We've agreed to supply the hot-swap fan tray for a customer's new 1U Ethernet switch, 100,000 a year. Four or five sit side by side in its rear wall. When one fails, a technician has to spot it, pull it and push in a new one while the switch runs: one hand, no tools, neighbours untouched, under two minutes. Letting go of the bay should take no more than 20 N of finger force. Allow 50 N for pulling it out and 55 N for pushing it home, with no lasting bend. Air goes in at the outside face, and blue on the grip is their sign for that. Each tray must carry off 60 W at 15 K rise, with 45 °C room air and about 300 Pa lost inside the switch, on 12 V and at most 20 W.

The bay is fixed: 40.6 mm wide, 40.4 high, with its own depth stop. The plug's mouth must sit 88 mm in from the rear face, its middle 4.1 above the floor, give or take 0.2 in height and sideways. It has eight contacts at 2 mm: two grounds, two 12 V, speed control, speed signal, fault lamp, identity. Ground makes first, identity last. Each side wall has a slot 6 long and 3 high, starting 4 mm in, centred 6.5 below mid-height on the right and 6.5 above on the left. A tab 67 mm in hangs 6 mm from the roof, so that nobody plugs one in upside down. Stay within 20 mm outside the rear face and under 150 g.

Nothing thicker than 6 mm may reach the blades, the switch must still pass EN 55032 Class A, and plastic mouldings must be V-0. I want it built for $20. We have presses, brakes, lasers, welding, machining, die casting, moulding and painting in house, and the usual suppliers for electronics, fans, fasteners, extrusions, rubber, foam and heat treatment.

The designer's answer:

**What the bay and the swap ask for**

- Air: 60 W / (1.11 kg/m³ x 1005 J/kgK x 15 K) = 3.6 litres a second, or 7.6 CFM, against 300 Pa.
- Hand loads: 50 N out, so 25 N on each side if there are two grips, and 55 N in.
- Live plugging: the supply must not dip, and the plug must find a socket that is slightly off.
- The bay's slots lie diagonally. An upside-down tray would fit them too, so only the roof tab can stop it.

**Decisions**

1. **One 40 x 40 x 28 fan.** It is rated at 32 CFM free and 570 Pa shut, at 17 W. A straight line between those points gives about 435 Pa at 7.6 CFM, or 400 in 45 °C air; a real curve sags below that, so the margin is needed. A 56 mm counter-rotating unit would leave 32 mm of the 88 for latch, grille and plug together. The latch section alone takes 23.5 and the plug's tail 36.6.

2. **The fan is the middle of the chassis.** A sheet box round everything is the obvious layout, but a 40 mm fan in a 40.6 mm bay leaves 0.3 a side, and no useful wall fits. So a collar clamps on the inlet and a bracket on the outlet, with four M2.5 x 30 screws through the fan. Drawn spigots centre both in the fan's 3.6 mm holes. The bracket's spigots are tapped, which gives 1.6 mm of thread where flat sheet gives 0.8. Left open, the outlet would have 8 mm between the fan's motor base and its bore, enough for a finger to reach a pulled fan that still runs down. So a ring 1 mm wide stays in the bracket's air opening and leaves 3.5 on each side. It is broken over the strut that carries the fan's leads: they come out there, and the strut itself bars the way to the blades.

3. **A latch section in front, a low tail behind.** A 38.4 mm square sleeve slides into the collar and carries grille and latches. Its floor runs on to the collar's plate, takes the push home and shuts the gap below the inlet. The tail lies low, under the roof tab. Upside down, its plug meets that tab 21 mm short of home, with the latches still outside.

4. **Two spring handles that are also the latches.** The bay offers slots and no threads, so thumbscrews are out. One latch would hold a central 50 N pull about 20 mm off its line and twist the tray; two share it. Arms cut from the sleeve itself would save pieces, but in its 1 mm sheet the same travel would mean over 1500 MPa, far above the yield of galvanised steel. So each handle is a 0.5 mm leaf of hardened 420 stainless, riveted inside the sleeve. Because of the diagonal slots, the left handle is the right one turned over: one die, 200,000 pieces.

5. **Release force and a hard stop.** Treat the leaf as a strip 9 x 0.5 mm, its section at the waist, pressed 29 mm from its rivets. The tooth, 12 mm out, moves 0.10 mm per newton, so about 10 N draws it in by 1 mm, flush with the collar. The inner edge of the grille's slot stops the leaf after 2.0 mm, at about 12 N. Stress at the waist is then 12 x 24.3 / 0.375 = 780 MPa. Allow about 1100 at the waist's edges and 1200 at the rivet holes, against 1400 yield; these are estimates to be tested. A 1 degree set preloads the leaf against the wall and adds a little force.

6. **A tooth that holds itself.** Its ramp faces the bay and its square face looks outward. A pull without a pinch turns the leaf outward, against the sleeve's wall, so only a pinch frees it.

7. **A separate grille of 0.8 mm sheet.** Punched webs need to be as wide as the sheet is thick. At 5 mm pitch, 0.8 sheet leaves hexagons 4.2 across flats, 71% of the pattern open. The sleeve's 1 mm sheet would leave 64%. Alone, the webs may yield under a 55 N push on the middle and keep a dent. So a strip of the sleeve's sheet, 6 mm deep, stands on edge behind them from the sleeve's roof to its floor. The push bends it with 55 x 36.4 / 4 = 500 Nmm; over a section modulus of 6 mm³ that is 83 MPa, well below the yield of galvanised steel.

8. **A floating plug.** The tray has 0.3 mm of side play and the socket may be 0.2 off, so plug and board float 0.6 each way. At rest the plug's middle is 3.5 above the tray's underside; the socket lifts it by 0.6 to mid-float. Ears on both sides of the carrier's rear wall take push and pull, not the solder. Ground contacts stand 0.8 ahead of supply, and identity 0.8 behind it.

9. **Gaskets that also set the height.** Free height over the gaskets is 41.3. The bay takes 0.9 out of 2.9 mm of foam, so both are squeezed about 31%. The side gaskets are squeezed 35% with the tray centred. Their conductive fabric earths the tray to the bay.

10. **Thin sheet for the mass limit.** The fan weighs 53 g and the sheet about 57 g at 0.8 and 1.0 mm. In 1.5 mm throughout, the sheet would add more than 35 g and break the 150 g limit.

**Making 100,000 a year for $20**

- Grille, sleeve, collar, rear bracket and tail tray: galvanised sheet in progressive dies. At this volume the price aim rules out laser cutting and folding piece by piece. The dies ask for bend radii near one thickness, notches at bends, and drawn collars where screws bite.
- Strip behind the grille: a plain blank of the sleeve's sheet, laser-welded to roof and floor through the sleeve's open front.
- Grille: laser-spotted to the sleeve through its laps; black paint on the face.
- Handles: formed soft in a progressive die, hardened and tempered in a fixture, then painted blue.
- Carrier and bezel: injection moulded in PA6 V0. The carrier needs no slides; the bezel needs one, for its bore.
- Board: 1 mm FR-4, with room on top for fuse, soft start, buffer, identity resistor and the lamp's resistor; that circuit is still to be drawn.
- Gaskets: cut from two heights of fabric-covered foam strip. Label: cut from PET film.
- Bought: fan, plug, lead headers and plugs, LED, screws and tubular rivets. At 17 W the supply is 1.4 A, over two contacts rated 2 A each.

**Assembly, from the fan outwards**

1. Rivet the tail tray to the rear bracket. Tongues in the bracket's notches keep it from turning on its two rivets.
2. Pass the fan's leads through the middle of the bracket's guard and into the break in its ring. Set bracket and collar on the fan and drive the four screws from the front, while their heads are in reach.
3. Weld the strip into the sleeve and then the grille over it, slide the handles in through the grille's slots and rivet them. Snap in the bezel and glue the LED.
4. Slide the front into the collar, slipping the lamp's leads into the collar's open slot from below before the sleeve's floor closes it. Press them on into the fan's notches and the bracket's slot. Drive three M3 screws.
5. Lay in the board, connect the leads, snap the carrier on.
6. Stick on gaskets and label. Test latch, speed and lamp in a dummy bay.

**Verdict on each target**

- Bay: met at nominal sizes. The metal is 40 mm wide, 40.2 over the side screws' heads, in 40.6, and 40.1 high over the top screw's, in 40.4; plug mouth at 88.1; the flap ends 0.8 before the roof tab. Tolerances of fan and sheet are still to be added up against these gaps.
- Socket 0.2 off: with the tray straight, 0.3 side play makes it 0.5, inside the 0.6 float. Skewed from wall to wall, the plug can be about 0.7 off, and the socket must then push the tray straighter. So the float must grow past 0.7, and the funnel with it; then to be tested.
- Outside the face: met, 16 mm of 20.
- Mass: met, about 127 g of 150, before the board's small parts.
- Power: met, 17 W of 20.
- Release: about 10 N a side plus preload; to be tested.
- 50 N pull and 55 N push: to be tested. The strip behind the grille's middle takes 55 N there at 83 MPa. A thumb set down well beside it loads the webs alone, and they may still yield, so the test must push there too; if they do, more strips must go behind them.
- One-hand swap in two minutes: no tools or screws; to be timed.
- Neighbours untouched: not shown. Two trays' curls stand only 3.8 mm plus the bays' wall apart. The customer must tell us that wall, and the curls must move inward if a finger doesn't fit.
- Cooling: to be tested on the real fan curve, with the strip behind the grille and the outlet's guard in place, as both cost some pressure. If the 15 K must also cover the fan's own 17 W, it takes 9.8 CFM, where the straight line gives about 365 Pa in 45 °C air.
- 6 mm guard: met, with the tray in its bay or pulled. Hexagons are 4.2 wide, the gaps beside the handles 2.0 and those beside the outlet's ring 3.5.
- Class A: to be tested. The handle slots are 15.2 mm long and the gaskets stop short of the corners; these are the likeliest leaks.
- V-0 mouldings: met, given a PA6 grade rated V-0 down to 0.5 mm.
- Upside-down stop, contact order and blue grips: met.
- Live plugging, speed control, speed signal, fault lamp and identity: missed until the board's circuit is worked out. That takes the soft start's current and time, matched to the fan's input and the customer's 12 V supply, the fuse's rating, the buffer and the values of both resistors.
- $20: not costed; prices of the bought parts and our own work are needed before release. One handle for both sides, one grade of galvanised sheet and two gasket sections serve it.

Trade-offs I accept: the fan needs a frame with lead notches and its lead strut behind the break in the outlet's ring, which narrows the choice of supplier. With the strut elsewhere, that break would be a hole 7 mm wide. A hard squeeze past the stop may bring the leaf to local yield at about 30 N. Nothing seals against liquid.

design.py (build123d, millimetres) builds the pieces and their assembly, and ends with product, the parts list, where each made piece names the folder of its shop programs. Its other words: bodies: what moves as one, the first standing still; joins: how the copies of a body hold; joints: a tree, each at 0 in the pose drawn; stops: copies that meet at the end of a range; cables: drawn only; order: each copy with the way it comes from, and how far; show: about six seconds of the product at work; set: formed after fitting; part_of: the larger machine; limbs: a latch, tab or flap that bends as part of its piece; yearly: how many are made in a year; spec: the ratings, loads, sizes and flows of such a product; tools: tool points with their payload.

FILE: design.py
"""Hot-swap fan tray for a 1U Ethernet switch. Air enters at the grille (-y) and leaves over the connector tail."""

from math import atan, copysign, cos, degrees, radians, sin, tan

from build123d import *


# y = 0 is the fan's inlet face. Heights count from the fan's axis; in the tail, from the underside.
# The bay is the switch maker's own, 40.6 wide and 40.4 high
# The low tail is the key: behind the flap, at y = 43.5, a tab hangs 6 from the bay's roof and stops an inverted tray 21 short, unlatched
HALF = 20  # half the width over the sheet metal
T, BEND = 0.8, 0.7  # sheet and inside bend radius of grille, collar and rear bracket
THICK, THICK_BEND = 1, 0.8  # of sleeve and tail tray
ZONE = T + BEND
FLAT = HALF - ZONE  # where the bends of grille, collar and rear bracket begin
COLLAR_H = 1.1  # of the sleeve's drawn and tapped collars
DRAFT, PLAY = 0.5, 0.1

# Fan: a standard 40 mm unit, holes 32 apart, which comes balanced and run in
FAN, FAN_L, FAN_R, FLANGE = 40, 28, 4, 4
FAN_PITCH, FAN_HOLE, POST_D = 32, 3.6, 6.8
BARREL_R, FLARE_R, FLARE_Y = 22.2, 23, 20
BORE_R, TIP_R, HUB_R, HUB_Y, BASE_Y = 19, 18.6, 11, (2, 18), 18.5
BLADES, BLADE_Y, BLADE_SWEEP, VANES, VANE_Y, VANE_SWEEP = 5, (3, 16), (9, 19), 7, (19, 27.5), (-2.5, -3.5)  # sweep at root and tip
STRUT_ANGLE, STRUT, KEEPER_R, FAN_LEAD = 120, (5.8, 2.5), 13, 1.1  # the motor's leads lie in a strut, under a keeper
NOTCH_X, NOTCH_Z, NOTCH_D, NOTCH_MOUTH, LAMP_LEAD = 12, -17.8, 2.2, 0.7, 0.8  # the lamp's leads click into a notch in each flange

# Collar
COLLAR_Y, COLLAR_W, OPENING_D = -9.6, 38.2, 38
EDGE_NOTCH_X, EDGE_NOTCH = (-11.7, -6.7), 0.4
SIDE_NOTCHES, TOP_NOTCHES, NOTCH_W = (-12.5, 7), (-7, 7), 1  # notches in the bends
OPENING_FLAT = 17.6  # the air opening keeps clear of the bends
SCREW_Y, SIDE_SCREW_Z, M3 = -5.3, -11.2, 3
SCREW_HEAD, SCREW_L, SCREW_PROUD, SCREW_SINK = 5.4, 5, 0.1, (5.6, 4.4)
FAN_SCREW, FAN_SCREW_L = 2.5, 30  # through the fan's posts into the rear bracket, which they also earth; 0.25 Nm
SPIGOT_H, SPIGOT_BORE = 0.8, 2.6  # drawn spigots centre collar and rear bracket in the fan's holes; the bracket's are tapped

# Sleeve and grille
SLEEVE = HALF - T  # half its width outside
SLEEVE_REAR, SEAM = -1.8, 0.3  # its end, and the gap at its seam that lets it spring into collar and grille
HEAD_ROOM, HEAD_CORNER = 3.2, 14  # the sleeve stands back from the fan screws' heads
GRILLE_Y, GRILLE_LAP, CORNER_RELIEF = -23.5, 4.3, 1.4
HEX_PITCH, HEX_DROP = 5, 0.5
HEX_AF = HEX_PITCH - T  # the punches need webs as wide as the sheet is thick
BRACE = 6  # depth of the strip on edge behind the grille's middle; a 55 N push there bends it at 83 MPa
SLOT_X, SLOT_H = 15.7, 15.2  # the slot's inner edge stops the pinch
WINDOW_Y, WINDOW_Z = (-19.8, -13.6), (-8, -4.9)
LAMP_X, LAMP_Z, LAMP_HOLE = 14.3, -15, 5.2
BEZEL_D, BEZEL_H, BEZEL_MOUTH, LED_D, LED_L = 6, 0.7, 2.6, 3, 5.2
BEZEL_L, BEZEL_BORE, FINGER_L, FINGER_W, FINGER_SLIT, BARB = 5.5, 3.9, 3.6, 1.6, 0.7, 0.3  # its fingers strain 2.5% on the way in

# Handle: a pinch at the curl draws the tooth flush, then the leaf bears on the edge of the grille's slot
LEAF, LEAF_R, LEAF_H, LEAF_REAR = 0.5, 0.9, 14.6, SLEEVE_REAR
LEAF_X = SLEEVE - THICK  # its outer face lies on the sleeve's wall
WAIST_Y, WAIST_H, WAIST_R = (-18, -12, -7.5), 8.2, 4  # front, middle, rear: the waist takes the bending off the rivets, and ends well behind the stop
RELIEF_Y, RELIEF_Z, RELIEF_R = -21.6, -4.4, 2  # the relief before the tooth runs out at the grille's back
LEAF_SET_Y, LEAF_SET = -10, 1  # free, the leaf leans out from here by this angle, so it presses on the wall
JOG_Y, JOG, JOG_ANGLE = -25, 5.1, 70
CURL_Y, CURL_D, CURL_TIP_D, CURL_TIP = -36.6, 5.8, 4, 150
TOOTH_X, TOOTH_Y, TOOTH_Z, TOOTH_LAND, TOOTH_R = 21, (-19.2, -14.9), -6.4, 0.6, (1, 1.3)
PIN_D, PIN_Y, PIN_PITCH, PIN_SINK = 2, -5.7, 6.4, (3.5, 2.1)  # the handles' rivets; their heads lie under the collar

# Rear bracket
RIB_Y, RIB_TOP, RIB_FOOT, EAR_Y, EAR_TOP, EAR_R = 32.3, 12.7, -19.2, 41.3, -9.7, 2.5
RIVET_D, RIVET_Y, RIVET_Z, RIVET_SINK, RIVET_CONE = 3, 37.3, -14.8, (5.4, 3.4), 120  # the sink takes the whole head, flush
FLAP_W, FLAP_HOLES, JOGGLE_Y, JOGGLE, JOGGLE_ANGLE = 27, 10.5, 30.8, 0.8, 30
LIP_Y, LIP_L, LIP_ANGLE = 41.2, 1.6, 35
GUARD_R, GUARD_W = (HUB_R + BORE_R) / 2, 1  # a ring midway between the fan's motor base and its bore keeps fingers out
GUARD_GAP = 3.5  # half the break in the ring, where the fan's leads come out over their strut

# Tail tray and connector carrier
TRAY_EAR_Y, TRAY_EAR_H, TAIL_Y = 42.2, 9.8, 60.2
TRAY_Y = 31.6  # the lamp's plug comes up between the bracket and this edge
TONGUE_H, TONGUE_Z = 1.2, SIDE_NOTCHES[0]  # tongues in the bracket's lower notches keep the tray from turning on its rivets
TAB_Y, TAB_H, HUMP, CATCH_Y, CATCH_Z = (47.5, 58.1), 7.7, 1, (50.4, 54.4), (3, 7)
CARRIER_X, CARRIER_Y, CARRIER_H, SHELL = 14.6, 35, 8.4, 1.2
BLOCK_Y, BLOCK_CHAMFER, POCKET_Y = 42.5, (1.1, 2.1), (45.5, 57.2)
ARM_T, ARM_Y, PAD_W, PAD_Y, CATCH, CATCH_L = 0.8, 48.3, 2, 54, 0.7, 1.4

# Board and connector (the switch maker's own, 8 contacts at 2 mm)
BOARD_W, BOARD_Y, BOARD_T, BOARD_R = 25, (36.6, 56), 1, 1
STANDOFF_X, STANDOFF_Y, STANDOFF_H, STANDOFF_D = 9.8, 45, 1.2, 4.4
BOARD_Z = THICK + STANDOFF_H
BOARD_TOP = BOARD_Z + BOARD_T
FLOAT = 0.6  # plug and board float so far each way, across and in height: the socket stands FLOAT above the plug at rest and lifts it
PLUG_W, PLUG_H, PLUG_Y, PLUG_DEPTH, PLUG_EAR, PLUG_WALL = 18.4, CARRIER_H - THICK - SHELL - 2 * FLOAT, 64.6, 7, 2.5, 1.2
FUNNEL = 0.9  # with the 0.5 chamfer on the socket's nose it gathers 1.4, and guides for 2 before earth makes
CONTACT, CONTACT_PITCH, CONTACT_TAIL, ANCHOR_X, ANCHOR_W = 0.5, 2, 3, 10.2, 1.6
CONTACTS = [("GND", 2.9), ("+12V", 3.7), ("+12V", 3.7), ("ID", 4.5), ("TACH", 3.7), ("PWM", 3.7), ("LAMP", 3.7), ("GND", 2.9)]  # set back from the mouth

# Surface-mount headers and crimped plugs for the leads: Molex Pico-Lock, 1.5 mm
FAN_HEADER_X, LAMP_HEADER_X, HEADER_Y = -2.8, 7.7, 41
WIRE_PITCH, HEADER_L, HEADER_H, HEADER_RIM, LEAD_PLUG_L = 1.5, (-3.3, 2.8), 2, 3.75, (-4.8, 0.7)

# Gaskets and label
GASKET_W, GASKET_H, GASKET_Y, FLAP_GASKET_Y = 7.6, 1.7, -14.2, 36.4
LONG_GASKET, SHORT_GASKET, SIDE_GASKET_Z = 35.4, 23, 6.7
FLOOR_GASKET, FLOOR_GASKET_H = 32, 1.2  # closes the seam to the bay's floor; it and the top gasket are both squeezed 30%
LABEL, LABEL_R, LABEL_X, LABEL_Y = (14.4, 7.4, 0.1), 1, 11.1, -5.5

LOW = (Align.CENTER, Align.CENTER, Align.MIN)
HIGH = (Align.CENTER, Align.CENTER, Align.MAX)
TURN_OVER = Rot(0, 180, 0)  # the left latch is the right one turned over about the fan's axis
SIDES = [Rot(0, 90, 0), Rot(0, -90, 0)]  # turn z outward on the right and on the left


def bent(points, thickness, radius):
    """Section of a sheet whose middle runs through the points."""
    with BuildSketch(mode=Mode.PRIVATE) as section:
        with BuildLine():
            FilletPolyline(*points, radius=radius + thickness / 2)
        trace(line_width=thickness)
    return section.sketch


def span(u, v, radius=0, mode=Mode.ADD):
    """Rectangle between two pairs of limits."""
    with Locations((sum(u) / 2, sum(v) / 2)):
        size = abs(u[1] - u[0]), abs(v[1] - v[0])
        RectangleRounded(*size, radius, mode=mode) if radius else Rectangle(*size, mode=mode)


def outline(*corners, mode=Mode.ADD):
    """Polygon through corners (u, v) or (u, v, radius)."""
    with BuildSketch(mode=Mode.PRIVATE) as shape:
        Polygon(*[c[:2] for c in corners], align=None)
        for u, v, radius in (c for c in corners if len(c) == 3):
            fillet(shape.vertices().sort_by_distance((u, v, 0))[0], radius)
    add(shape.sketch, mode=mode)


def countersink(sink, depth, cone=90):
    CounterSinkHole(sink[1] / 2, sink[0] / 2, depth, counter_sink_angle=cone)


def spigots(plane, bore):
    """Drawn collars on a face that lies on the fan."""
    with Locations(plane):
        with Locations(*FAN_HOLES):
            Cylinder((bore + T) / 2, SPIGOT_H, align=LOW)
            Cylinder(bore / 2, 2 * (SPIGOT_H + T), mode=Mode.SUBTRACT)


def fan_seat():
    """Air opening and notches of collar and rear bracket, and the open way for the lamp's leads."""
    Circle(OPENING_D / 2)
    Rectangle(2 * OPENING_FLAT, 2 * OPENING_FLAT, mode=Mode.INTERSECT)
    slot = NOTCH_D / 2 + 2 * PLAY  # wider than the fan's notch, so that the leads bear on plastic
    span((NOTCH_X - slot, NOTCH_X + slot), (-HALF - slot, NOTCH_Z + slot), T)
    for z in SIDE_NOTCHES:
        with Locations((FLAT + ZONE / 2, z), (-FLAT - ZONE / 2, z)):
            Rectangle(ZONE, NOTCH_W)
    for x in TOP_NOTCHES:
        with Locations((x, FLAT + ZONE / 2)):
            Rectangle(NOTCH_W, ZONE)


SCREW_SEATS = [Pos(0, SCREW_Y, 0), *[Pos(0, SCREW_Y, SIDE_SCREW_Z) * side for side in SIDES]]
PIN_SEATS = [turn * Pos(SLEEVE, PIN_Y, z) * SIDES[0] for turn in (Location(), TURN_OVER) for z in (-PIN_PITCH / 2, PIN_PITCH / 2)]
FAN_HOLES = [(x * FAN_PITCH / 2, z * FAN_PITCH / 2) for x in (-1, 1) for z in (-1, 1)]


def latch_windows(front):
    with BuildPart() as window:
        with BuildSketch(Plane.YZ.offset(HALF)):
            span((front, WINDOW_Y[1]), WINDOW_Z, 0.6)
        extrude(amount=-T - THICK)
    return [window.part, TURN_OVER * window.part]


def honeycomb():
    """Column and centre of each cell; the corners stay shut, and so does the room for handles and lamp."""
    for column in range(-4, 5):
        for row in range(-8 + (column + 1) % 2, 9, 2):
            shut = abs(column) == 4 and abs(row) != 5 or column >= 3 and row < -4
            if not shut:
                yield column * HEX_PITCH * cos(radians(30)), row * HEX_PITCH / 2 - HEX_DROP


def make_grille():
    half, front, edge = HALF - T / 2, GRILLE_Y + T / 2, GRILLE_Y + GRILLE_LAP
    channel = bent([(-half, edge), (-half, front), (half, front), (half, edge)], T, BEND)
    with BuildSketch() as cells:
        with Locations(*honeycomb()):
            RegularPolygon(HEX_AF / 2, 6, major_radius=False)
        Rectangle(2 * FLAT, 2 * FLAT, mode=Mode.INTERSECT)
        with Locations((SLOT_X - T, 0), Location((T - SLOT_X, 0), 180)):
            span((0, HEX_PITCH), (-SLOT_H / 2 - T, SLOT_H / 2 + T), mode=Mode.SUBTRACT)
        for rim in cells.edges().filter_by(lambda e: max(abs(e.center().X), abs(e.center().Y)) > FLAT - 0.01):
            out = Vector(rim.center().X, 0) if abs(rim.center().X) > FLAT - 0.01 else Vector(0, rim.center().Y)
            if rim.length > ZONE:  # all cells that reach a bend run on through it
                add(Face.extrude(rim, out.normalized() * 2 * ZONE))
        with Locations((0, 0), Location((0, 0), 180)):
            span((SLOT_X, HALF + 1), (-SLOT_H / 2, SLOT_H / 2), 0.6)
        with Locations((LAMP_X, LAMP_Z)):
            Circle(LAMP_HOLE / 2 + T, mode=Mode.SUBTRACT)
            Circle(LAMP_HOLE / 2)
        with Locations((FLAT - CORNER_RELIEF / 4, FLAT - CORNER_RELIEF / 4)):  # over the sleeve's seam
            Circle(CORNER_RELIEF / 2)
    with BuildPart() as grille:
        for turn in (0, 90):
            with BuildSketch(Plane.XY.rotated((0, turn, 0))):
                add(channel)
            extrude(amount=FLAT, both=True)
        with BuildSketch(Plane.XZ.offset(-GRILLE_Y)):
            add(cells.sketch)
        extrude(amount=-ZONE, mode=Mode.SUBTRACT)
        add(latch_windows(WINDOW_Y[0]), mode=Mode.SUBTRACT)
    return grille.part


def make_sleeve():
    half, front = SLEEVE - THICK / 2, GRILLE_Y + ZONE
    with BuildPart() as sleeve:
        with BuildSketch(Plane.XZ.offset(-SLEEVE_REAR)):
            add(bent([(half, SLEEVE - THICK - SEAM), (half, -half), (-half, -half), (-half, half), (half, half)], THICK, THICK_BEND))
        extrude(amount=SLEEVE_REAR - front)
        add(latch_windows(GRILLE_Y), mode=Mode.SUBTRACT)  # open under the grille's lap, where the teeth go in
        with BuildSketch(Plane.XZ):
            with PolarLocations(0, 4):
                span((HEAD_CORNER, HALF), (HEAD_CORNER, HALF))
        extrude(amount=HEAD_ROOM, mode=Mode.SUBTRACT)
        with BuildSketch(Plane.XY.offset(-SLEEVE)):  # the floor runs on to the collar's plate: a depth stop that shuts the air out
            span((-HEAD_CORNER, HEAD_CORNER), (SLEEVE_REAR, -T))
        extrude(amount=THICK)
        with Locations(*[seat * Pos(0, 0, SLEEVE) for seat in SCREW_SEATS]):
            Cylinder((M3 + THICK) / 2, THICK + COLLAR_H, align=HIGH)
            Cylinder(M3 / 2, THICK + COLLAR_H, align=HIGH, mode=Mode.SUBTRACT)
        with Locations(*PIN_SEATS):
            countersink(PIN_SINK, THICK)
    return sleeve.part


def make_brace():
    """A strip on edge from the sleeve's roof to its floor; the grille's middle bears on it."""
    with BuildPart() as brace:
        with BuildSketch(Plane.YZ):
            span((GRILLE_Y + T, GRILLE_Y + T + BRACE), (THICK - SLEEVE, SLEEVE - THICK))
        extrude(amount=THICK / 2, both=True)
    return brace.part


def make_handle():
    x, leg = LEAF_X - LEAF / 2, LEAF_X - LEAF / 2 - JOG
    big, small = (CURL_D - LEAF) / 2, (CURL_TIP_D - LEAF) / 2
    root = TOOTH_Z + LEAF_R  # where the tooth's bend begins
    with BuildPart() as handle:
        with BuildSketch():
            with BuildLine():
                FilletPolyline((x, LEAF_REAR), (x, JOG_Y), (leg, JOG_Y - JOG / tan(radians(JOG_ANGLE))), (leg, CURL_Y), radius=LEAF_R + LEAF / 2)
                curl = JernArc((leg, CURL_Y), (0, -1), big, 180)
                land = PolarLine(curl @ 1, 1.2 * LEAF, 90)
                JernArc(land @ 1, (0, 1), small, CURL_TIP)
            trace(line_width=LEAF)
        extrude(amount=LEAF_H / 2, both=True)
        with BuildSketch(Plane.YZ.offset(x)):
            (front, middle, rear), edge, waist = WAIST_Y, LEAF_H / 2, WAIST_H / 2
            outline((front, edge), (middle, waist, WAIST_R), (rear, edge))
            outline((GRILLE_Y + T, -edge), (rear, -edge), (middle, -waist, WAIST_R), (TOOTH_Y[1], -waist, TOOTH_R[1]), (TOOTH_Y[1], root),
                    (TOOTH_Y[0], root), (TOOTH_Y[0], RELIEF_Z, TOOTH_R[0]), (RELIEF_Y, RELIEF_Z, RELIEF_R))
            with Locations(*[(PIN_Y, z) for z in (-PIN_PITCH / 2, PIN_PITCH / 2)]):
                Circle(PIN_SINK[1] / 2)
        extrude(amount=LEAF, both=True, mode=Mode.SUBTRACT)
        with BuildSketch(Plane.XZ.offset(-TOOTH_Y[1])):
            add(bent([(x, root + LEAF), (x, TOOTH_Z - LEAF / 2), (TOOTH_X, TOOTH_Z - LEAF / 2)], LEAF, LEAF_R))
        extrude(amount=TOOTH_Y[1] - TOOTH_Y[0])
        with BuildSketch():  # the tooth's ramp
            outline((LEAF_X + LEAF_R, TOOTH_Y[1]), (TOOTH_X, TOOTH_Y[0] + TOOTH_LAND), (TOOTH_X, TOOTH_Y[1]))
        extrude(amount=-LEAF_H, mode=Mode.SUBTRACT)
    return handle.part


def make_collar():
    mid = HALF - T / 2
    with BuildPart() as flange:
        with BuildSketch(Plane.YZ):
            add(bent([(-T / 2, 0), (-T / 2, mid), (COLLAR_Y, mid)], T, BEND))
        extrude(amount=COLLAR_W / 2, both=True)
        with BuildSketch():
            side = [(FLAT, 0), (FLAT, -ZONE), (COLLAR_W / 2, -2 * ZONE), (COLLAR_W / 2, COLLAR_Y, T / 2)]
            outline(*[(-u, *rest) for u, *rest in side], *side[::-1])
        extrude(amount=HALF, mode=Mode.INTERSECT)
    with BuildPart() as collar:
        with BuildSketch(Plane.XZ):
            span((-FLAT, FLAT), (-COLLAR_W / 2, FLAT), T)
        extrude(amount=T)
        with Locations(Location(), *SIDES):
            add(flange.part)
        with BuildSketch(Plane.XZ):
            fan_seat()
        extrude(amount=ZONE, mode=Mode.SUBTRACT)
        with Locations(*[seat * Pos(0, 0, HALF) for seat in SCREW_SEATS]):
            countersink(SCREW_SINK, T)
        with BuildSketch(Plane.XY.offset(HALF)):
            span(EDGE_NOTCH_X, (COLLAR_Y - T, COLLAR_Y + EDGE_NOTCH), T / 2)
        extrude(amount=-T, mode=Mode.SUBTRACT)
        spigots(Plane.ZX, SPIGOT_BORE)
    return collar.part


def outlet_guard():
    """Webs that stay in the rear bracket's air opening: a ring on arms, broken over the strut that carries the fan's leads."""
    with BuildSketch() as guard:
        Circle(GUARD_R + GUARD_W / 2)
        Circle(GUARD_R - GUARD_W / 2, mode=Mode.SUBTRACT)
        with PolarLocations(0, 4):
            span((GUARD_R, HALF), (-GUARD_W / 2, GUARD_W / 2))
        span((0, HALF + 1), (-GUARD_GAP, GUARD_GAP), mode=Mode.SUBTRACT)
        for way in (-1, 1):
            span((GUARD_R - GUARD_W / 2, HALF), (way * GUARD_GAP, way * (GUARD_GAP + GUARD_W)))
    return Rot(0, 0, -STRUT_ANGLE) * guard.sketch  # the fan's +y is the underside


def make_rear_bracket():
    guard = outlet_guard()
    mid, plate = HALF - T / 2, FAN_L + T / 2
    land = JOGGLE_Y + JOGGLE / tan(radians(JOGGLE_ANGLE))
    tip = (LIP_Y + LIP_L * cos(radians(LIP_ANGLE)), mid - JOGGLE - LIP_L * sin(radians(LIP_ANGLE)))
    with BuildPart() as ribs:
        with BuildSketch():
            add(bent([(-mid, EAR_Y), (-mid, plate), (mid, plate), (mid, EAR_Y)], T, BEND))
        extrude(amount=HALF, both=True)
        with BuildSketch(Plane.YZ):
            outline((FAN_L, RIB_FOOT), (EAR_Y, RIB_FOOT, EAR_R), (EAR_Y, EAR_TOP, EAR_R), (RIB_Y, EAR_TOP, T), (RIB_Y, RIB_TOP, 1.5), (FAN_L, RIB_TOP))
        extrude(amount=HALF, both=True, mode=Mode.INTERSECT)
    with BuildPart() as bracket:
        add(ribs.part)
        with BuildSketch(Plane.XZ.offset(-FAN_L)):
            lobe = [(FLAT, 0), (FLAT, RIB_TOP + T), (FAN / 2, RIB_TOP + 2.5), (FAN / 2, FAN / 2, FAN_R), (FLAP_W / 2 + T, FAN / 2, T / 2), (FLAP_W / 2 + T, FLAT - T / 2), (FLAP_W / 2, FLAT - T / 2), (FLAP_W / 2, FLAT)]
            outline(*lobe, *[(-u, *rest) for u, *rest in lobe[::-1]])
        extrude(amount=-T)
        with BuildSketch(Plane.YZ):
            add(bent([(plate, FLAT - T), (plate, mid), (JOGGLE_Y, mid), (land, mid - JOGGLE), (LIP_Y, mid - JOGGLE), tip], T, BEND))
        extrude(amount=FLAP_W / 2, both=True)
        with BuildSketch(Plane.XZ.offset(-FAN_L)):
            fan_seat()
            with Locations((HALF, TONGUE_Z), (-HALF, TONGUE_Z)):
                Rectangle(2 * (T + THICK + 2 * PLAY), TONGUE_H + PLAY)
            with Locations((-FLAP_HOLES, FLAT + ZONE / 2), (FLAP_HOLES, FLAT + ZONE / 2)):
                Rectangle(NOTCH_W, ZONE)
            add(guard, mode=Mode.SUBTRACT)
        extrude(amount=-ZONE, mode=Mode.SUBTRACT)
        with Locations(*[Pos(0, RIVET_Y, RIVET_Z) * side * Pos(0, 0, HALF) for side in SIDES]):
            countersink(RIVET_SINK, T, RIVET_CONE)
        spigots(Plane.XZ.offset(-FAN_L), FAN_SCREW)
    return bracket.part

def make_tail_tray():
    mid, floor = SLEEVE - THICK / 2, SLEEVE - THICK - THICK_BEND
    tip, shoulder, front = FAN_L + 2 * PLAY, FAN_L + ZONE, TRAY_Y
    low, high = (HALF + TONGUE_Z + way * TONGUE_H / 2 for way in (-1, 1))
    with BuildPart() as tray:
        with BuildSketch(Plane.XZ.offset(-tip)):
            add(bent([(-mid, TRAY_EAR_H), (-mid, THICK / 2), (mid, THICK / 2), (mid, TRAY_EAR_H)], THICK, THICK_BEND))
        extrude(amount=tip - TAB_Y[1])
        with BuildSketch(Plane.YZ):
            tongue = [(shoulder, high), (tip, high, 0.3), (tip, low, 0.3), (front, low, T)]
            outline((front, 0), (TRAY_EAR_Y, 0), (TRAY_EAR_Y, TRAY_EAR_H, EAR_R), (shoulder, TRAY_EAR_H, T), *tongue)
            a, b = TAB_Y
            outline((a, 0), (b, 0), (b, TAB_H, T / 2), (b - HUMP, TAB_H), (b - 2 * HUMP, TAB_H + HUMP, T), (a + 2 * HUMP, TAB_H + HUMP, T), (a + HUMP, TAB_H), (a, TAB_H, T / 2))
            span(CATCH_Y, CATCH_Z, T / 2, mode=Mode.SUBTRACT)
        extrude(amount=HALF, both=True, mode=Mode.INTERSECT)
        with BuildSketch():  # the floor runs on under the carrier's rear wall
            span((THICK - floor, floor - THICK), (front, TAIL_Y), T)
        extrude(amount=THICK)
        with Locations((-STANDOFF_X, STANDOFF_Y), (STANDOFF_X, STANDOFF_Y)):  # standoffs for the board
            with Locations((0, 0, THICK)):
                Cone(STANDOFF_D / 2 + STANDOFF_H, STANDOFF_D / 2, STANDOFF_H, align=LOW)
            Cone(STANDOFF_D / 2 + STANDOFF_H, STANDOFF_D / 2, STANDOFF_H, align=LOW, mode=Mode.SUBTRACT)
        with Locations(*[Pos(0, RIVET_Y, HALF + RIVET_Z) * side * Pos(0, 0, SLEEVE) for side in SIDES]):
            Hole((RIVET_D + PLAY) / 2, THICK)
    return tray.part


ARM_X = SLEEVE - THICK - PLAY  # outer face of the carrier's snap arms

def carrier_room():
    with BuildPart() as room:
        with BuildSketch(Plane.XY.offset(THICK)):  # room for the board, and cores in the blocks
            span((SHELL - CARRIER_X, CARRIER_X - SHELL), (CARRIER_Y + SHELL, TAIL_Y - SHELL))
            for way in (-1, 1):
                span((way * CARRIER_X, way * (SLEEVE - 1.5 * SHELL)), (BLOCK_Y + 1, POCKET_Y[0] - 0.5))
        extrude(amount=CARRIER_H - THICK - SHELL, taper=DRAFT)
        fillet(room.edges().group_by(Axis.Z)[-1], 0.4)
        with BuildSketch(Plane.XY.offset(THICK)):  # mouths for the plug and the leads
            span((-PLUG_W / 2 - FLOAT, PLUG_W / 2 + FLOAT), (TAIL_Y - 2 * SHELL, TAIL_Y + 1))
            span((-BOARD_W / 3, BOARD_W / 2), (CARRIER_Y - 1, CARRIER_Y + 2 * SHELL))
        extrude(amount=PLUG_H + 2 * FLOAT, taper=DRAFT)
    return room.part


def make_carrier():
    blocks = BLOCK_Y, TAB_Y[0] - PLAY
    side = [(CARRIER_X, CARRIER_Y), (CARRIER_X, blocks[0]), (SLEEVE - BLOCK_CHAMFER[0], blocks[0]), (SLEEVE, blocks[0] + BLOCK_CHAMFER[1]), (SLEEVE, blocks[1]), (ARM_X, blocks[1]),
            (CARRIER_X, POCKET_Y[0]), (CARRIER_X, POCKET_Y[1]), (ARM_X, TAB_Y[1] + PLAY), (SLEEVE, TAB_Y[1] + PLAY), (SLEEVE, TAIL_Y, 1)]
    with BuildPart() as arm:
        with BuildSketch(Plane.XZ.offset(-ARM_Y)):
            outline((ARM_X, CATCH_Z[0] + PLAY), (ARM_X - PLAY, CARRIER_H), (ARM_X - ARM_T - PLAY, CARRIER_H), (ARM_X - ARM_T, CATCH_Z[0] + PLAY))
        extrude(amount=ARM_Y - TAB_Y[1] - 2 * PLAY - T / 2)
        with BuildSketch(Plane.XY.offset(CARRIER_H)):  # finger pad
            span((ARM_X - PAD_W, ARM_X - ARM_T / 2), (ARM_Y, PAD_Y))
        extrude(amount=-SHELL)
        with BuildSketch(Plane.XZ.offset(-CATCH_Y[0] - 3 * PLAY)):  # barb
            foot, top = CATCH_Z[0] + PLAY, CATCH_Z[1] - 2 * PLAY
            outline((ARM_X, foot), (ARM_X + CATCH, top - 1), (ARM_X + CATCH, top), (ARM_X - ARM_T / 2, top), (ARM_X - ARM_T / 2, foot))
        extrude(amount=-CATCH_L)
    with BuildPart() as carrier:
        with BuildSketch(Plane.XY.offset(THICK)):
            outline(*side, *[(-u, *rest) for u, *rest in side[::-1]])
        extrude(amount=CARRIER_H - THICK, taper=DRAFT)
        add(carrier_room(), mode=Mode.SUBTRACT)
        add([arm.part, mirror(arm.part, Plane.YZ, mode=Mode.PRIVATE)])
    return carrier.part


def make_board():
    with BuildPart() as board:
        with BuildSketch():
            span((-BOARD_W / 2, BOARD_W / 2), BOARD_Y, BOARD_R)
        extrude(amount=BOARD_T)
    return board.part


CONTACT_X = [(k - (len(CONTACTS) - 1) / 2) * CONTACT_PITCH for k in range(len(CONTACTS))]


def make_connector_contacts():
    """Earth stands foremost and the identity contact furthest back. Two anchors, soldered beside the tails, hold the board to the plug."""
    with BuildPart() as contacts:
        with BuildSketch(Plane.XY.offset(BOARD_TOP)):
            for x, (_, back) in zip(CONTACT_X, CONTACTS):
                span((x - CONTACT / 2, x + CONTACT / 2), (BOARD_Y[1] - CONTACT_TAIL, PLUG_Y - back))
            for x in (-ANCHOR_X, ANCHOR_X):
                span((x - ANCHOR_W / 2, x + ANCHOR_W / 2), (BOARD_Y[1] - CONTACT_TAIL, PLUG_Y - PLUG_DEPTH))
        extrude(amount=CONTACT)
    return contacts.part


def make_connector():
    """Blind-mate plug on the board's edge, with a funnel. Ears on both sides of the carrier's rear wall take push and pull."""
    ear = PLUG_W / 2 + PLUG_EAR
    with BuildPart() as plug:
        with BuildSketch(Plane.XY.offset(THICK)):
            span((-PLUG_W / 2, PLUG_W / 2), (BOARD_Y[1], PLUG_Y))
            span((-ear, ear), (BOARD_Y[1], TAIL_Y - SHELL - 2 * PLAY))
            span((-ear, ear), (TAIL_Y + 2 * PLAY, TAIL_Y + 2 * PLAY + PLUG_WALL))
        extrude(amount=PLUG_H)
        with BuildSketch(Plane.XZ.offset(-PLUG_Y)):
            span((PLUG_WALL - PLUG_W / 2, PLUG_W / 2 - PLUG_WALL), (THICK + PLUG_WALL, THICK + PLUG_H - PLUG_WALL))
        extrude(amount=PLUG_DEPTH, mode=Mode.SUBTRACT)
        chamfer(plug.faces().sort_by(Axis.Y)[-1].inner_wires()[0].edges(), FUNNEL)
        add(make_connector_contacts(), mode=Mode.SUBTRACT)
    return plug.part


def make_lead_plug(poles):
    """It stands where it is mated, with a locking barb on each side."""
    half, (rear, nose) = (poles * WIRE_PITCH + 1) / 2, LEAD_PLUG_L
    side = [(half, rear), (half, nose - 3), (half + BARB, nose - 3), (half, nose - 1.5), (half, nose)]
    with BuildPart() as plug:
        with BuildSketch(Plane.XY.offset(HEADER_H / 2)):
            outline(*side, *[(-u, v) for u, v in side[::-1]])
        extrude(amount=HEADER_H / 2 - 2 * PLAY, both=True)
    return plug.part


def make_header(poles):
    half = (poles * WIRE_PITCH + HEADER_RIM) / 2
    with BuildPart() as header:
        with BuildSketch():
            span((-half, half), HEADER_L)
        extrude(amount=HEADER_H)
        add(make_lead_plug(poles), mode=Mode.SUBTRACT)
    return header.part


def blade(depths, sweeps, thickness, radius):
    """A cambered blade or guide vane from the hub out to that radius."""
    with BuildPart() as foil:
        for r, sweep in zip((HUB_R - 2, radius), sweeps):
            lead, trail, middle = (-sweep / 2, depths[0]), (sweep / 2, depths[1]), sum(depths) / 2
            with BuildSketch(Plane.YZ.offset(r)):
                with BuildLine():
                    for camber in (sweep / 10, sweep / 10 + copysign(thickness, sweep)):
                        ThreePointArc(lead, (camber, middle), trail)
                make_face()
        loft()
        Cylinder(radius, FAN_L, align=LOW, mode=Mode.INTERSECT)
    return foil.part


def make_fan_frame():
    """Its z is the way of the air; its +y is the underside. The motor's base stands on a ring of guide vanes."""
    vane = blade(VANE_Y, VANE_SWEEP, 1, BORE_R + 0.5)
    with BuildPart() as strut:
        with BuildSketch(Plane.XY.offset(FAN_L)):
            span((HUB_R - 1, BORE_R), (-STRUT[0] / 2, STRUT[0] / 2))
        extrude(amount=-STRUT[1])
    with BuildPart() as channel:
        with BuildSketch(Plane.XZ):
            span((HUB_R - 2, BORE_R - 1), (FAN_L - 1.6 * FAN_LEAD, FAN_L))
            span((KEEPER_R - 1, KEEPER_R + 1), (FAN_L - FAN_LEAD / 2, FAN_L), mode=Mode.SUBTRACT)
        extrude(amount=2 * FAN_LEAD + PLAY, both=True)
    with BuildPart() as frame:
        with BuildSketch(Plane.XZ):
            outline((0, 0), (BARREL_R, 0), (BARREL_R, FLARE_Y), (FLARE_R, FAN_L - FLANGE), (0, FAN_L - FLANGE))
        revolve()
        Box(FAN, FAN, FAN_L, align=LOW, mode=Mode.INTERSECT)
        with BuildSketch(Plane.XY, Plane.XY.offset(FAN_L - FLANGE)):
            RectangleRounded(FAN, FAN, FAN_R)
        extrude(amount=FLANGE)
        with Locations(*FAN_HOLES):
            Cylinder(POST_D / 2, FAN_L, align=LOW)
            Cylinder(FAN_HOLE / 2, FAN_L, align=LOW, mode=Mode.SUBTRACT)
        Cylinder(BORE_R, FAN_L, align=LOW, mode=Mode.SUBTRACT)
        with Locations((0, 0, BASE_Y)):
            Cylinder(HUB_R, FAN_L - BASE_Y, align=LOW)
        with PolarLocations(0, VANES, start_angle=STRUT_ANGLE):
            add(vane)
        with Locations(Rot(0, 0, STRUT_ANGLE)):
            add(strut.part)
            add(channel.part, mode=Mode.SUBTRACT)
        with Locations((NOTCH_X, -NOTCH_Z)):
            Cylinder(NOTCH_D / 2, FAN_L, align=LOW, mode=Mode.SUBTRACT)
            Box(NOTCH_MOUTH, FLANGE, FAN_L, align=(Align.CENTER, Align.MIN, Align.MIN), mode=Mode.SUBTRACT)
    return frame.part


def make_impeller():
    """The fan's rotor; motor and bearings lie inside its hub."""
    foil = blade(BLADE_Y, BLADE_SWEEP, 1.4, TIP_R)
    with BuildPart() as impeller:
        with BuildSketch(Plane.XZ):
            outline((0, HUB_Y[0]), (HUB_R, HUB_Y[0], 1), (HUB_R, HUB_Y[1]), (0, HUB_Y[1]))
        revolve()
        with PolarLocations(0, BLADES):
            add(foil)
    return impeller.part


def make_bezel():
    """Its flange lies on z = 0. Two barbed fingers reach forward from its rear ring and spring out behind the grille; the lamp's dome seats in its mouth."""
    shank, bore, barb, ledge = (LAMP_HOLE - PLAY) / 2, BEZEL_BORE / 2, LAMP_HOLE / 2 + BARB, -T - PLAY
    with BuildPart() as barbs:
        with BuildSketch(Plane.XZ):
            outline((bore, ledge), (barb, ledge), (barb, ledge - BARB), (shank, ledge - FINGER_L / 2), (bore, ledge - FINGER_L / 2))
        revolve()
        Box(BEZEL_D, FINGER_W, BEZEL_L, align=HIGH, mode=Mode.INTERSECT)
    with BuildPart() as bezel:
        with BuildSketch(Plane.XZ):
            outline((BEZEL_MOUTH / 2, 0), (BEZEL_MOUTH / 2, BEZEL_H), (BEZEL_D / 2, BEZEL_H, 0.3), (BEZEL_D / 2, 0), (shank, 0), (shank, -BEZEL_L, 0.3), (bore, -BEZEL_L), (bore, ledge))
        revolve()
        with BuildSketch(Plane.YZ):
            span((-FINGER_W / 2 - FINGER_SLIT, FINGER_W / 2 + FINGER_SLIT), (ledge - FINGER_L, ledge + FINGER_SLIT))
            span((-FINGER_W / 2, FINGER_W / 2), (ledge - FINGER_L, ledge), mode=Mode.SUBTRACT)
        extrude(amount=BEZEL_D, both=True, mode=Mode.SUBTRACT)
        add(barbs.part)
    return bezel.part


def make_led():
    with BuildPart() as led:
        Cylinder(1.9, 1, align=LOW)
        Cylinder(LED_D / 2, LED_L, align=LOW)
        fillet(led.edges().group_by(Axis.Z)[-1], LED_D / 2 - 0.05)
        with Locations((-1.27, 0), (1.27, 0)):
            Box(0.5, 0.5, 4, align=HIGH)
    return led.part


def gasket_section(height):
    with BuildSketch() as section:
        with BuildLine():
            Polyline((-GASKET_W / 2, 0.3), (-GASKET_W / 2, 0), (GASKET_W / 2, 0), (GASKET_W / 2, 0.3))
            ThreePointArc((GASKET_W / 2, 0.3), (0, height), (-GASKET_W / 2, 0.3))
        make_face()
    return section.sketch


def make_gasket(length, height=GASKET_H):
    section = gasket_section(height)  # foam, nickel-copper fabric and conductive tape are one body
    with BuildPart() as gasket:
        with BuildSketch(Plane.YZ):
            add(section)
        extrude(amount=length / 2, both=True)
    return gasket.part


def make_long_gasket():
    return make_gasket(LONG_GASKET)


def make_short_gasket():
    return make_gasket(SHORT_GASKET)


def make_floor_gasket():
    return make_gasket(FLOOR_GASKET, FLOOR_GASKET_H)


def make_label():
    with BuildPart() as label:
        with BuildSketch():
            RectangleRounded(*LABEL[:2], LABEL_R)
        extrude(amount=LABEL[2])
    return label.part


def cross_recess(top, width):
    with BuildPart() as recess:
        for turn in (0, 90):
            with BuildSketch(Plane.XZ.rotated((0, 0, turn))):
                outline((-width / 2, top), (-width / 6, top - width / 2), (width / 6, top - width / 2), (width / 2, top))
            extrude(amount=width / 9, both=True)
    return recess.part


def make_collar_screw():
    """M3, undercut countersunk head; z = 0 is the collar's face."""
    cone = (SCREW_SINK[0] - SCREW_SINK[1]) / 2
    with BuildPart() as screw:
        with BuildSketch(Plane.XZ):
            tip = SCREW_PROUD - SCREW_L
            outline((0, SCREW_PROUD), (SCREW_HEAD / 2, SCREW_PROUD), (SCREW_HEAD / 2, (SCREW_HEAD - SCREW_SINK[0]) / 2), (SCREW_SINK[1] / 2, -cone), (M3 / 2, -cone), (M3 / 2, tip + 0.3), (M3 / 2 - 0.3, tip), (0, tip))
        revolve()
        add(cross_recess(SCREW_PROUD, 3.2), mode=Mode.SUBTRACT)
    return screw.part


def make_fan_screw():
    with BuildPart() as screw:
        Cylinder(2.5, 2.1, align=LOW)
        fillet(screw.edges().group_by(Axis.Z)[-1], 1.1)
        Cylinder(FAN_SCREW / 2, FAN_SCREW_L, align=HIGH)
        chamfer(screw.edges().group_by(Axis.Z)[0], 0.35)
        add(cross_recess(2.1, 2.8), mode=Mode.SUBTRACT)
    return screw.part


def make_hollow_rivet(diameter, head, cone, grip):
    """Countersunk tubular rivet as set; its head is flush with z = 0, the outer face of the work."""
    r, bore, roll, depth = diameter / 2, diameter / 3.5, diameter / 5, (head - diameter) / 2 / tan(radians(cone / 2))
    with BuildPart() as rivet:
        with BuildSketch(Plane.XZ):
            outline((bore, -0.3), (bore + 0.3, 0), (head / 2, 0), (r, -depth), (r, -grip), (r + roll, -grip), (r + roll, -grip - 0.4, 0.3), (bore, -grip - 0.4, 0.3))
        revolve()
    return rivet.part


def make_ear_rivet():
    return make_hollow_rivet(RIVET_D, RIVET_SINK[0], RIVET_CONE, T + THICK)


def make_handle_rivet():
    return make_hollow_rivet(PIN_D, PIN_SINK[0], 90, THICK + LEAF)


LIFT = FLOOR_GASKET_H - T  # the tray stands on its floor gasket
TAIL, AXIS = Pos(0, 0, LIFT), Pos(0, 0, LIFT + HALF)
FAN_AT = AXIS * Rot(-90, 0, 0)
LAMP_AT = AXIS * Pos(LAMP_X, GRILLE_Y, LAMP_Z) * Rot(90, 0, 0)
LED_AT = LAMP_AT * Pos(0, 0, BEZEL_H - LED_L)
FAN_HEADER_AT, LAMP_HEADER_AT = (TAIL * Pos(x, HEADER_Y, BOARD_TOP) for x in (FAN_HEADER_X, LAMP_HEADER_X))
SIDE_GASKET_AT = Pos(SLEEVE, GASKET_Y, SIDE_GASKET_Z) * SIDES[0]

if __name__ == "__main__":
    handle, gasket, fan_screw, collar_screw = make_handle(), make_short_gasket(), make_fan_screw(), make_collar_screw()
    ear_rivet, handle_rivet = make_ear_rivet(), make_handle_rivet()
    assembly = Compound(children=[
        FAN_AT * make_fan_frame(),  # Fan frame-1
        FAN_AT * make_impeller(),  # Impeller-1
        AXIS * make_collar(),  # Collar-1
        AXIS * make_rear_bracket(),  # Rear bracket-1
        *[AXIS * Pos(x, -T, z) * Rot(90, 0, 0) * fan_screw for x, z in FAN_HOLES],  # Fan screw
        TAIL * make_tail_tray(),  # Tail tray-1
        *[AXIS * Pos(0, RIVET_Y, RIVET_Z) * side * Pos(0, 0, HALF) * ear_rivet for side in SIDES],  # Ear rivet
        TAIL * Pos(0, 0, BOARD_Z) * make_board(),  # Board-1
        FAN_HEADER_AT * make_header(4),  # Fan header-1
        FAN_HEADER_AT * make_lead_plug(4),  # Fan plug-1
        LAMP_HEADER_AT * make_header(2),  # Lamp header-1
        LAMP_HEADER_AT * make_lead_plug(2),  # Lamp plug-1
        TAIL * make_connector(),  # Connector-1
        TAIL * make_connector_contacts(),  # Connector contacts-1
        TAIL * make_carrier(),  # Carrier-1
        AXIS * make_sleeve(),  # Sleeve-1
        AXIS * make_brace(),  # Brace-1
        AXIS * make_grille(),  # Grille-1
        *[AXIS * turn * handle for turn in (Location(), TURN_OVER)],  # Handle
        *[AXIS * seat * handle_rivet for seat in PIN_SEATS],  # Handle rivet
        LAMP_AT * make_bezel(),  # Bezel-1
        LED_AT * make_led(),  # Status LED-1
        *[AXIS * seat * Pos(0, 0, HALF) * collar_screw for seat in SCREW_SEATS],  # Collar screw
        AXIS * Pos(0, GASKET_Y, SLEEVE) * make_long_gasket(),  # Long gasket-1
        AXIS * TURN_OVER * Pos(0, GASKET_Y, SLEEVE) * make_floor_gasket(),  # Floor gasket-1
        *[AXIS * turn * SIDE_GASKET_AT * gasket for turn in (Location(), TURN_OVER)],  # Short gasket
        AXIS * Pos(0, FLAP_GASKET_Y, HALF - JOGGLE) * gasket,  # Short gasket-3
        AXIS * Pos(LABEL_X, LABEL_Y, HALF) * make_label(),  # Label-1
    ])


def made(folder, material, finish, **more):
    return {"folder": folder, "material": material, "finish": finish, **more}


def lead(colour, diameter, *through):
    """through: a place, a point on it and the way there."""
    return {"d": diameter, "finish": f"{colour} plastic", "through": [["tray", list((place * Pos(at)).position), list(Plane(place).from_local_coords(way) - place.position)] for place, at, way in through]}


def fan_lead(k, colour):
    strut, across, depth = FAN_AT * Rot(0, 0, STRUT_ANGLE), (1.5 - k) * FAN_LEAD, FAN_L - FAN_LEAD
    return lead(colour, FAN_LEAD, (strut, (HUB_R - 2, across, depth), (1, 0, 0)), (strut, (KEEPER_R + 1, across, depth), (1, 0, 0)), (strut, (KEEPER_R + 3, across, FAN_L + 1.5), (0, 0, 1)),
                (FAN_HEADER_AT, ((k - 1.5) * WIRE_PITCH, LEAD_PLUG_L[0], HEADER_H / 2), (0, 1, 0)))


def lamp_lead(k, colour):
    side = k - 0.5
    x = NOTCH_X + side * (LAMP_LEAD + PLAY)
    return lead(colour, LAMP_LEAD, (LED_AT, (side * 2.54, 0, -4), (0, 0, -1)), (AXIS, (x, -5, NOTCH_Z + PLAY), (0, 1, 0)), (AXIS, (x, FAN_L + T, NOTCH_Z + PLAY), (0, 1, 0)),
                (LAMP_HEADER_AT, (side * WIRE_PITCH, LEAD_PLUG_L[0], HEADER_H / 2), (0, 1, 0)))


ZINC_SHEET = "galvanised steel DX51D"
FAN_UNIT = "axial fan 40 x 28 12 V 17 W 32 CFM 570 Pa, 22000 rpm, balanced, two ball bearings, PWM and tacho leads, ribbed frame with lead notches"
LEAF_ROOT = PIN_Y - PIN_SINK[0] / 2
PINCH = round(degrees(atan((LEAF_X - LEAF - SLOT_X) / (LEAF_ROOT - GRILLE_Y))), 1)
PLUG = "blind-mate connector plug, 8 gold contacts at 2 mm, 2 A each, edge mount with solder anchors"
LATCHES = [("right latch", "Handle-1", 1), ("left latch", "Handle-2", -1)]

product = {
    "name": "Hot-swap fan tray for a 1U switch",
    "yearly": 100000,
    "part_of": "Ethernet switch",

    "pieces": {
        "Fan frame": {"bought": FAN_UNIT, "material": "PBT-GF30 V0", "finish": "black plastic", "grams": 36},
        "Impeller": {"bought": FAN_UNIT, "material": "PBT-GF30 V0", "finish": "black plastic", "grams": 17},
        "Collar": made("collar", ZINC_SHEET, "zinc steel"),
        "Rear bracket": made("rear_bracket", ZINC_SHEET, "zinc steel"),
        "Tail tray": made("tail_tray", ZINC_SHEET, "zinc steel"),
        "Sleeve": made("sleeve", ZINC_SHEET, "zinc steel"),
        "Brace": made("brace", ZINC_SHEET, "zinc steel"),
        "Grille": made("grille", ZINC_SHEET, "black paint"),
        "Handle": made("handle", "stainless steel 420", "#0a9be0 paint"),
        "Carrier": made("carrier", "PA6 V0", "black plastic"),
        "Bezel": made("bezel", "PA6 V0", "black plastic"),
        "Board": made("board", "FR4", "green"),
        "Long gasket": made("long_gasket", "foam", "#8a8070 fabric"),
        "Short gasket": made("short_gasket", "foam", "#8a8070 fabric"),
        "Floor gasket": made("floor_gasket", "foam", "#8a8070 fabric"),
        "Label": made("label", "PET", "#d4b82a plastic"),
        "Connector": {"bought": PLUG, "material": "PBT-GF30 V0", "finish": "black plastic", "grams": 1},
        "Connector contacts": {"bought": PLUG, "material": "phosphor bronze", "finish": "gold", "grams": 0.2},
        "Fan header": {"bought": "wire-to-board header Molex Pico-Lock 504050-0491, 4 poles, 3 A, surface mount", "material": "PA6-GF30 V0", "finish": "black plastic", "grams": 0.2},
        "Fan plug": {"bought": "crimp plug Molex Pico-Lock 504051-0401, 4 poles, 3 A", "material": "PA6 V0", "finish": "black plastic", "grams": 0.1},
        "Lamp header": {"bought": "wire-to-board header Molex Pico-Lock 504050-0291, 2 poles, surface mount", "material": "PA6-GF30 V0", "finish": "black plastic", "grams": 0.15},
        "Lamp plug": {"bought": "crimp plug Molex Pico-Lock 504051-0201, 2 poles", "material": "PA6 V0", "finish": "black plastic", "grams": 0.05},
        "Status LED": {"bought": "LED 3", "finish": "#b8a820 plastic"},
        "Fan screw": {"bought": "pan head screw DIN 7985 M2.5x30, cross recess, with locking patch", "material": "steel", "finish": "zinc steel", "grams": 1.1,
                      "threads": [{"male": True, "d": FAN_SCREW, "pitch": 0.45, "from": [0, 0, 0], "to": [0, 0, -FAN_SCREW_L]}]},
        "Collar screw": {"bought": "undercut countersunk screw M3x5, thin head 5.4 x 0.7, cross recess, with locking patch", "material": "steel", "finish": "zinc steel", "grams": 0.35,
                         "threads": [{"male": True, "d": M3, "pitch": 0.5, "from": [0, 0, -0.6], "to": [0, 0, SCREW_PROUD - SCREW_L]}]},
        "Ear rivet": {"bought": "countersunk tubular rivet 3 x 4, 120 deg head 5.4, steel", "material": "steel", "finish": "nickel", "grams": 0.12, "set": True},
        "Handle rivet": {"bought": "countersunk tubular rivet 2 x 2.5, 90 deg head 3.5, steel", "material": "steel", "finish": "nickel", "grams": 0.06, "set": True},
    },
    "bodies": {"tray": [], "rotor": ["Impeller-1"]},
    "joins": [
        ["Brace-1", "Sleeve-1", "weld"],  # along roof and floor, through the open front
        ["Grille-1", "Sleeve-1", "weld"],  # laser spots through the laps
        ["Bezel-1", "Grille-1", "snap"],
        ["Status LED-1", "Bezel-1", "glue"],  # a drop of epoxy, which also locks the bezel's fingers
        ["Connector contacts-1", "Board-1", "solder"],
        *[[f"{part} header-1", "Board-1", "solder"] for part in ("Fan", "Lamp")],
        *[[f"{part} plug-1", f"{part} header-1", "snap"] for part in ("Fan", "Lamp")],
        ["Carrier-1", "Tail tray-1", "snap"],
        *[[f"Ear rivet-{k}", "Tail tray-1", "stake"] for k in (1, 2)],
        *[[f"Handle rivet-{k}", f"Handle-{(k + 1) // 2}", "stake"] for k in (1, 2, 3, 4)],
        *[[gasket, "Sleeve-1", "glue"] for gasket in ("Long gasket-1", "Floor gasket-1", "Short gasket-1", "Short gasket-2")],
        ["Short gasket-3", "Rear bracket-1", "glue"],
        ["Label-1", "Collar-1", "glue"],
    ],
    "joints": [{"name": "fan", "type": "hinge", "on": "tray", "moves": "rotor", "at": [0, HUB_Y[1], LIFT + HALF], "axis": [0, -1, 0]}],

    "limbs": [{"name": name, "of": copy, "box": [[0, CURL_Y - CURL_D, -LEAF_H], [TOOTH_X + 1, LEAF_ROOT, LEAF_H]],
               "at": [way * (LEAF_X - LEAF / 2), LEAF_ROOT, LIFT + HALF], "axis": [0, 0, -way], "range": [0, PINCH]} for name, copy, way in LATCHES],
    "stops": [{"joint": name, "at": PINCH, "between": [name, "Grille-1"]} for name, *_ in LATCHES],
    "cables": [*[fan_lead(k, colour) for k, colour in enumerate(("black", "red", "yellow", "blue"))], *[lamp_lead(k, colour) for k, colour in enumerate(("black", "red"))]],
    "order": [
        {"put": ["Fan frame-1", "Impeller-1"]},
        {"group": "rear", "steps": [
            {"put": ["Rear bracket-1"]},
            {"put": ["Tail tray-1"], "from": [0, 1, 0], "travel": 20},
            {"put": ["Ear rivet-1"], "from": [1, 0, 0], "travel": 6},
            {"put": ["Ear rivet-2"], "from": [-1, 0, 0], "travel": 6}]},
        {"put": ["@rear"], "from": [0, 1, 0], "travel": 15},
        {"put": ["Collar-1"], "from": [0, -1, 0], "travel": 15},
        {"put": [f"Fan screw-{k}" for k in (1, 2, 3, 4)], "from": [0, -1, 0], "travel": 45},
        {"group": "front", "steps": [
            {"put": ["Sleeve-1"]},
            {"put": ["Brace-1"], "from": [0, -1, 0], "travel": 10},
            {"put": ["Grille-1"], "from": [0, -1, 0], "travel": 10},
            {"put": ["Handle-1"], "path": [[-1.9, 0, 0], [0, -30, 0]]},
            {"put": ["Handle-2"], "path": [[1.9, 0, 0], [0, -30, 0]]},
            {"put": ["Handle rivet-1", "Handle rivet-2"], "from": [1, 0, 0], "travel": 6},
            {"put": ["Handle rivet-3", "Handle rivet-4"], "from": [-1, 0, 0], "travel": 6},
            {"put": ["Bezel-1"], "from": [0, -1, 0], "travel": 25},
            {"put": ["Status LED-1"], "from": [0, 1, 0], "travel": 25}]},
        {"put": ["@front"], "from": [0, -1, 0], "travel": 20},  # the lamp's leads slip into the collar's slot, then into the fan's notches from below
        {"put": ["Collar screw-1"], "from": [0, 0, 1], "travel": 10},
        {"put": ["Collar screw-2"], "from": [1, 0, 0], "travel": 10},
        {"put": ["Collar screw-3"], "from": [-1, 0, 0], "travel": 10},
        {"group": "card", "steps": [
            {"put": ["Board-1"]},
            {"put": ["Connector-1", "Connector contacts-1"], "from": [0, 1, 0], "travel": 10},
            {"put": ["Fan header-1", "Lamp header-1"], "from": [0, 0, 1], "travel": 10}]},
        {"put": ["@card"], "from": [0, 0, 1], "travel": 15},
        {"put": ["Fan plug-1", "Lamp plug-1"], "path": [[0, -4.5, 0], [0, 0, 15]]},
        {"put": ["Carrier-1"], "from": [0, 0, 1], "travel": 15},
        {"put": ["Long gasket-1", "Short gasket-3", "Label-1"], "from": [0, 0, 1], "travel": 10},
        {"put": ["Floor gasket-1"], "from": [0, 0, -1], "travel": 10},
        {"put": ["Short gasket-1"], "from": [1, 0, 0], "travel": 10},
        {"put": ["Short gasket-2"], "from": [-1, 0, 0], "travel": 10},
    ],
    "show": [
        {"move": {"fan": 1800}, "seconds": 3, "steady": True},
        {"light": True, "seconds": 1},
        {"move": {name: PINCH for name, *_ in LATCHES}, "seconds": 1},
        {"move": {name: 0 for name, *_ in LATCHES}, "seconds": 1},
    ],
    "spec": {
        "volts": 12, "watts": 17, "grams": 127,
        "mates": [["Fan frame-1", "fan 40"], ["Collar-1", "fan 40 seat"], ["Rear bracket-1", "fan 40 seat"]],  # bay and plug follow no standard
        "swap": {"pull": [0, -1, 0], "grip": "Handle-1", "release": "right latch", "tools": False},  # both handles are pinched and pulled together
        "floats": {"Connector-1": FLOAT},
        "air": {"in": [0, -1, 0], "watts": 60, "rise": 15},
        "loads": [*[{"on": copy, "newtons": 25, "way": [0, -1, 0]} for _, copy, _ in LATCHES],  # the pull against connector and gaskets
                  {"on": "Grille-1", "newtons": 55, "way": [0, 1, 0], "at": [0, GRILLE_Y, LIFT + HALF]}],  # the push home against these and the teeth
    },
}
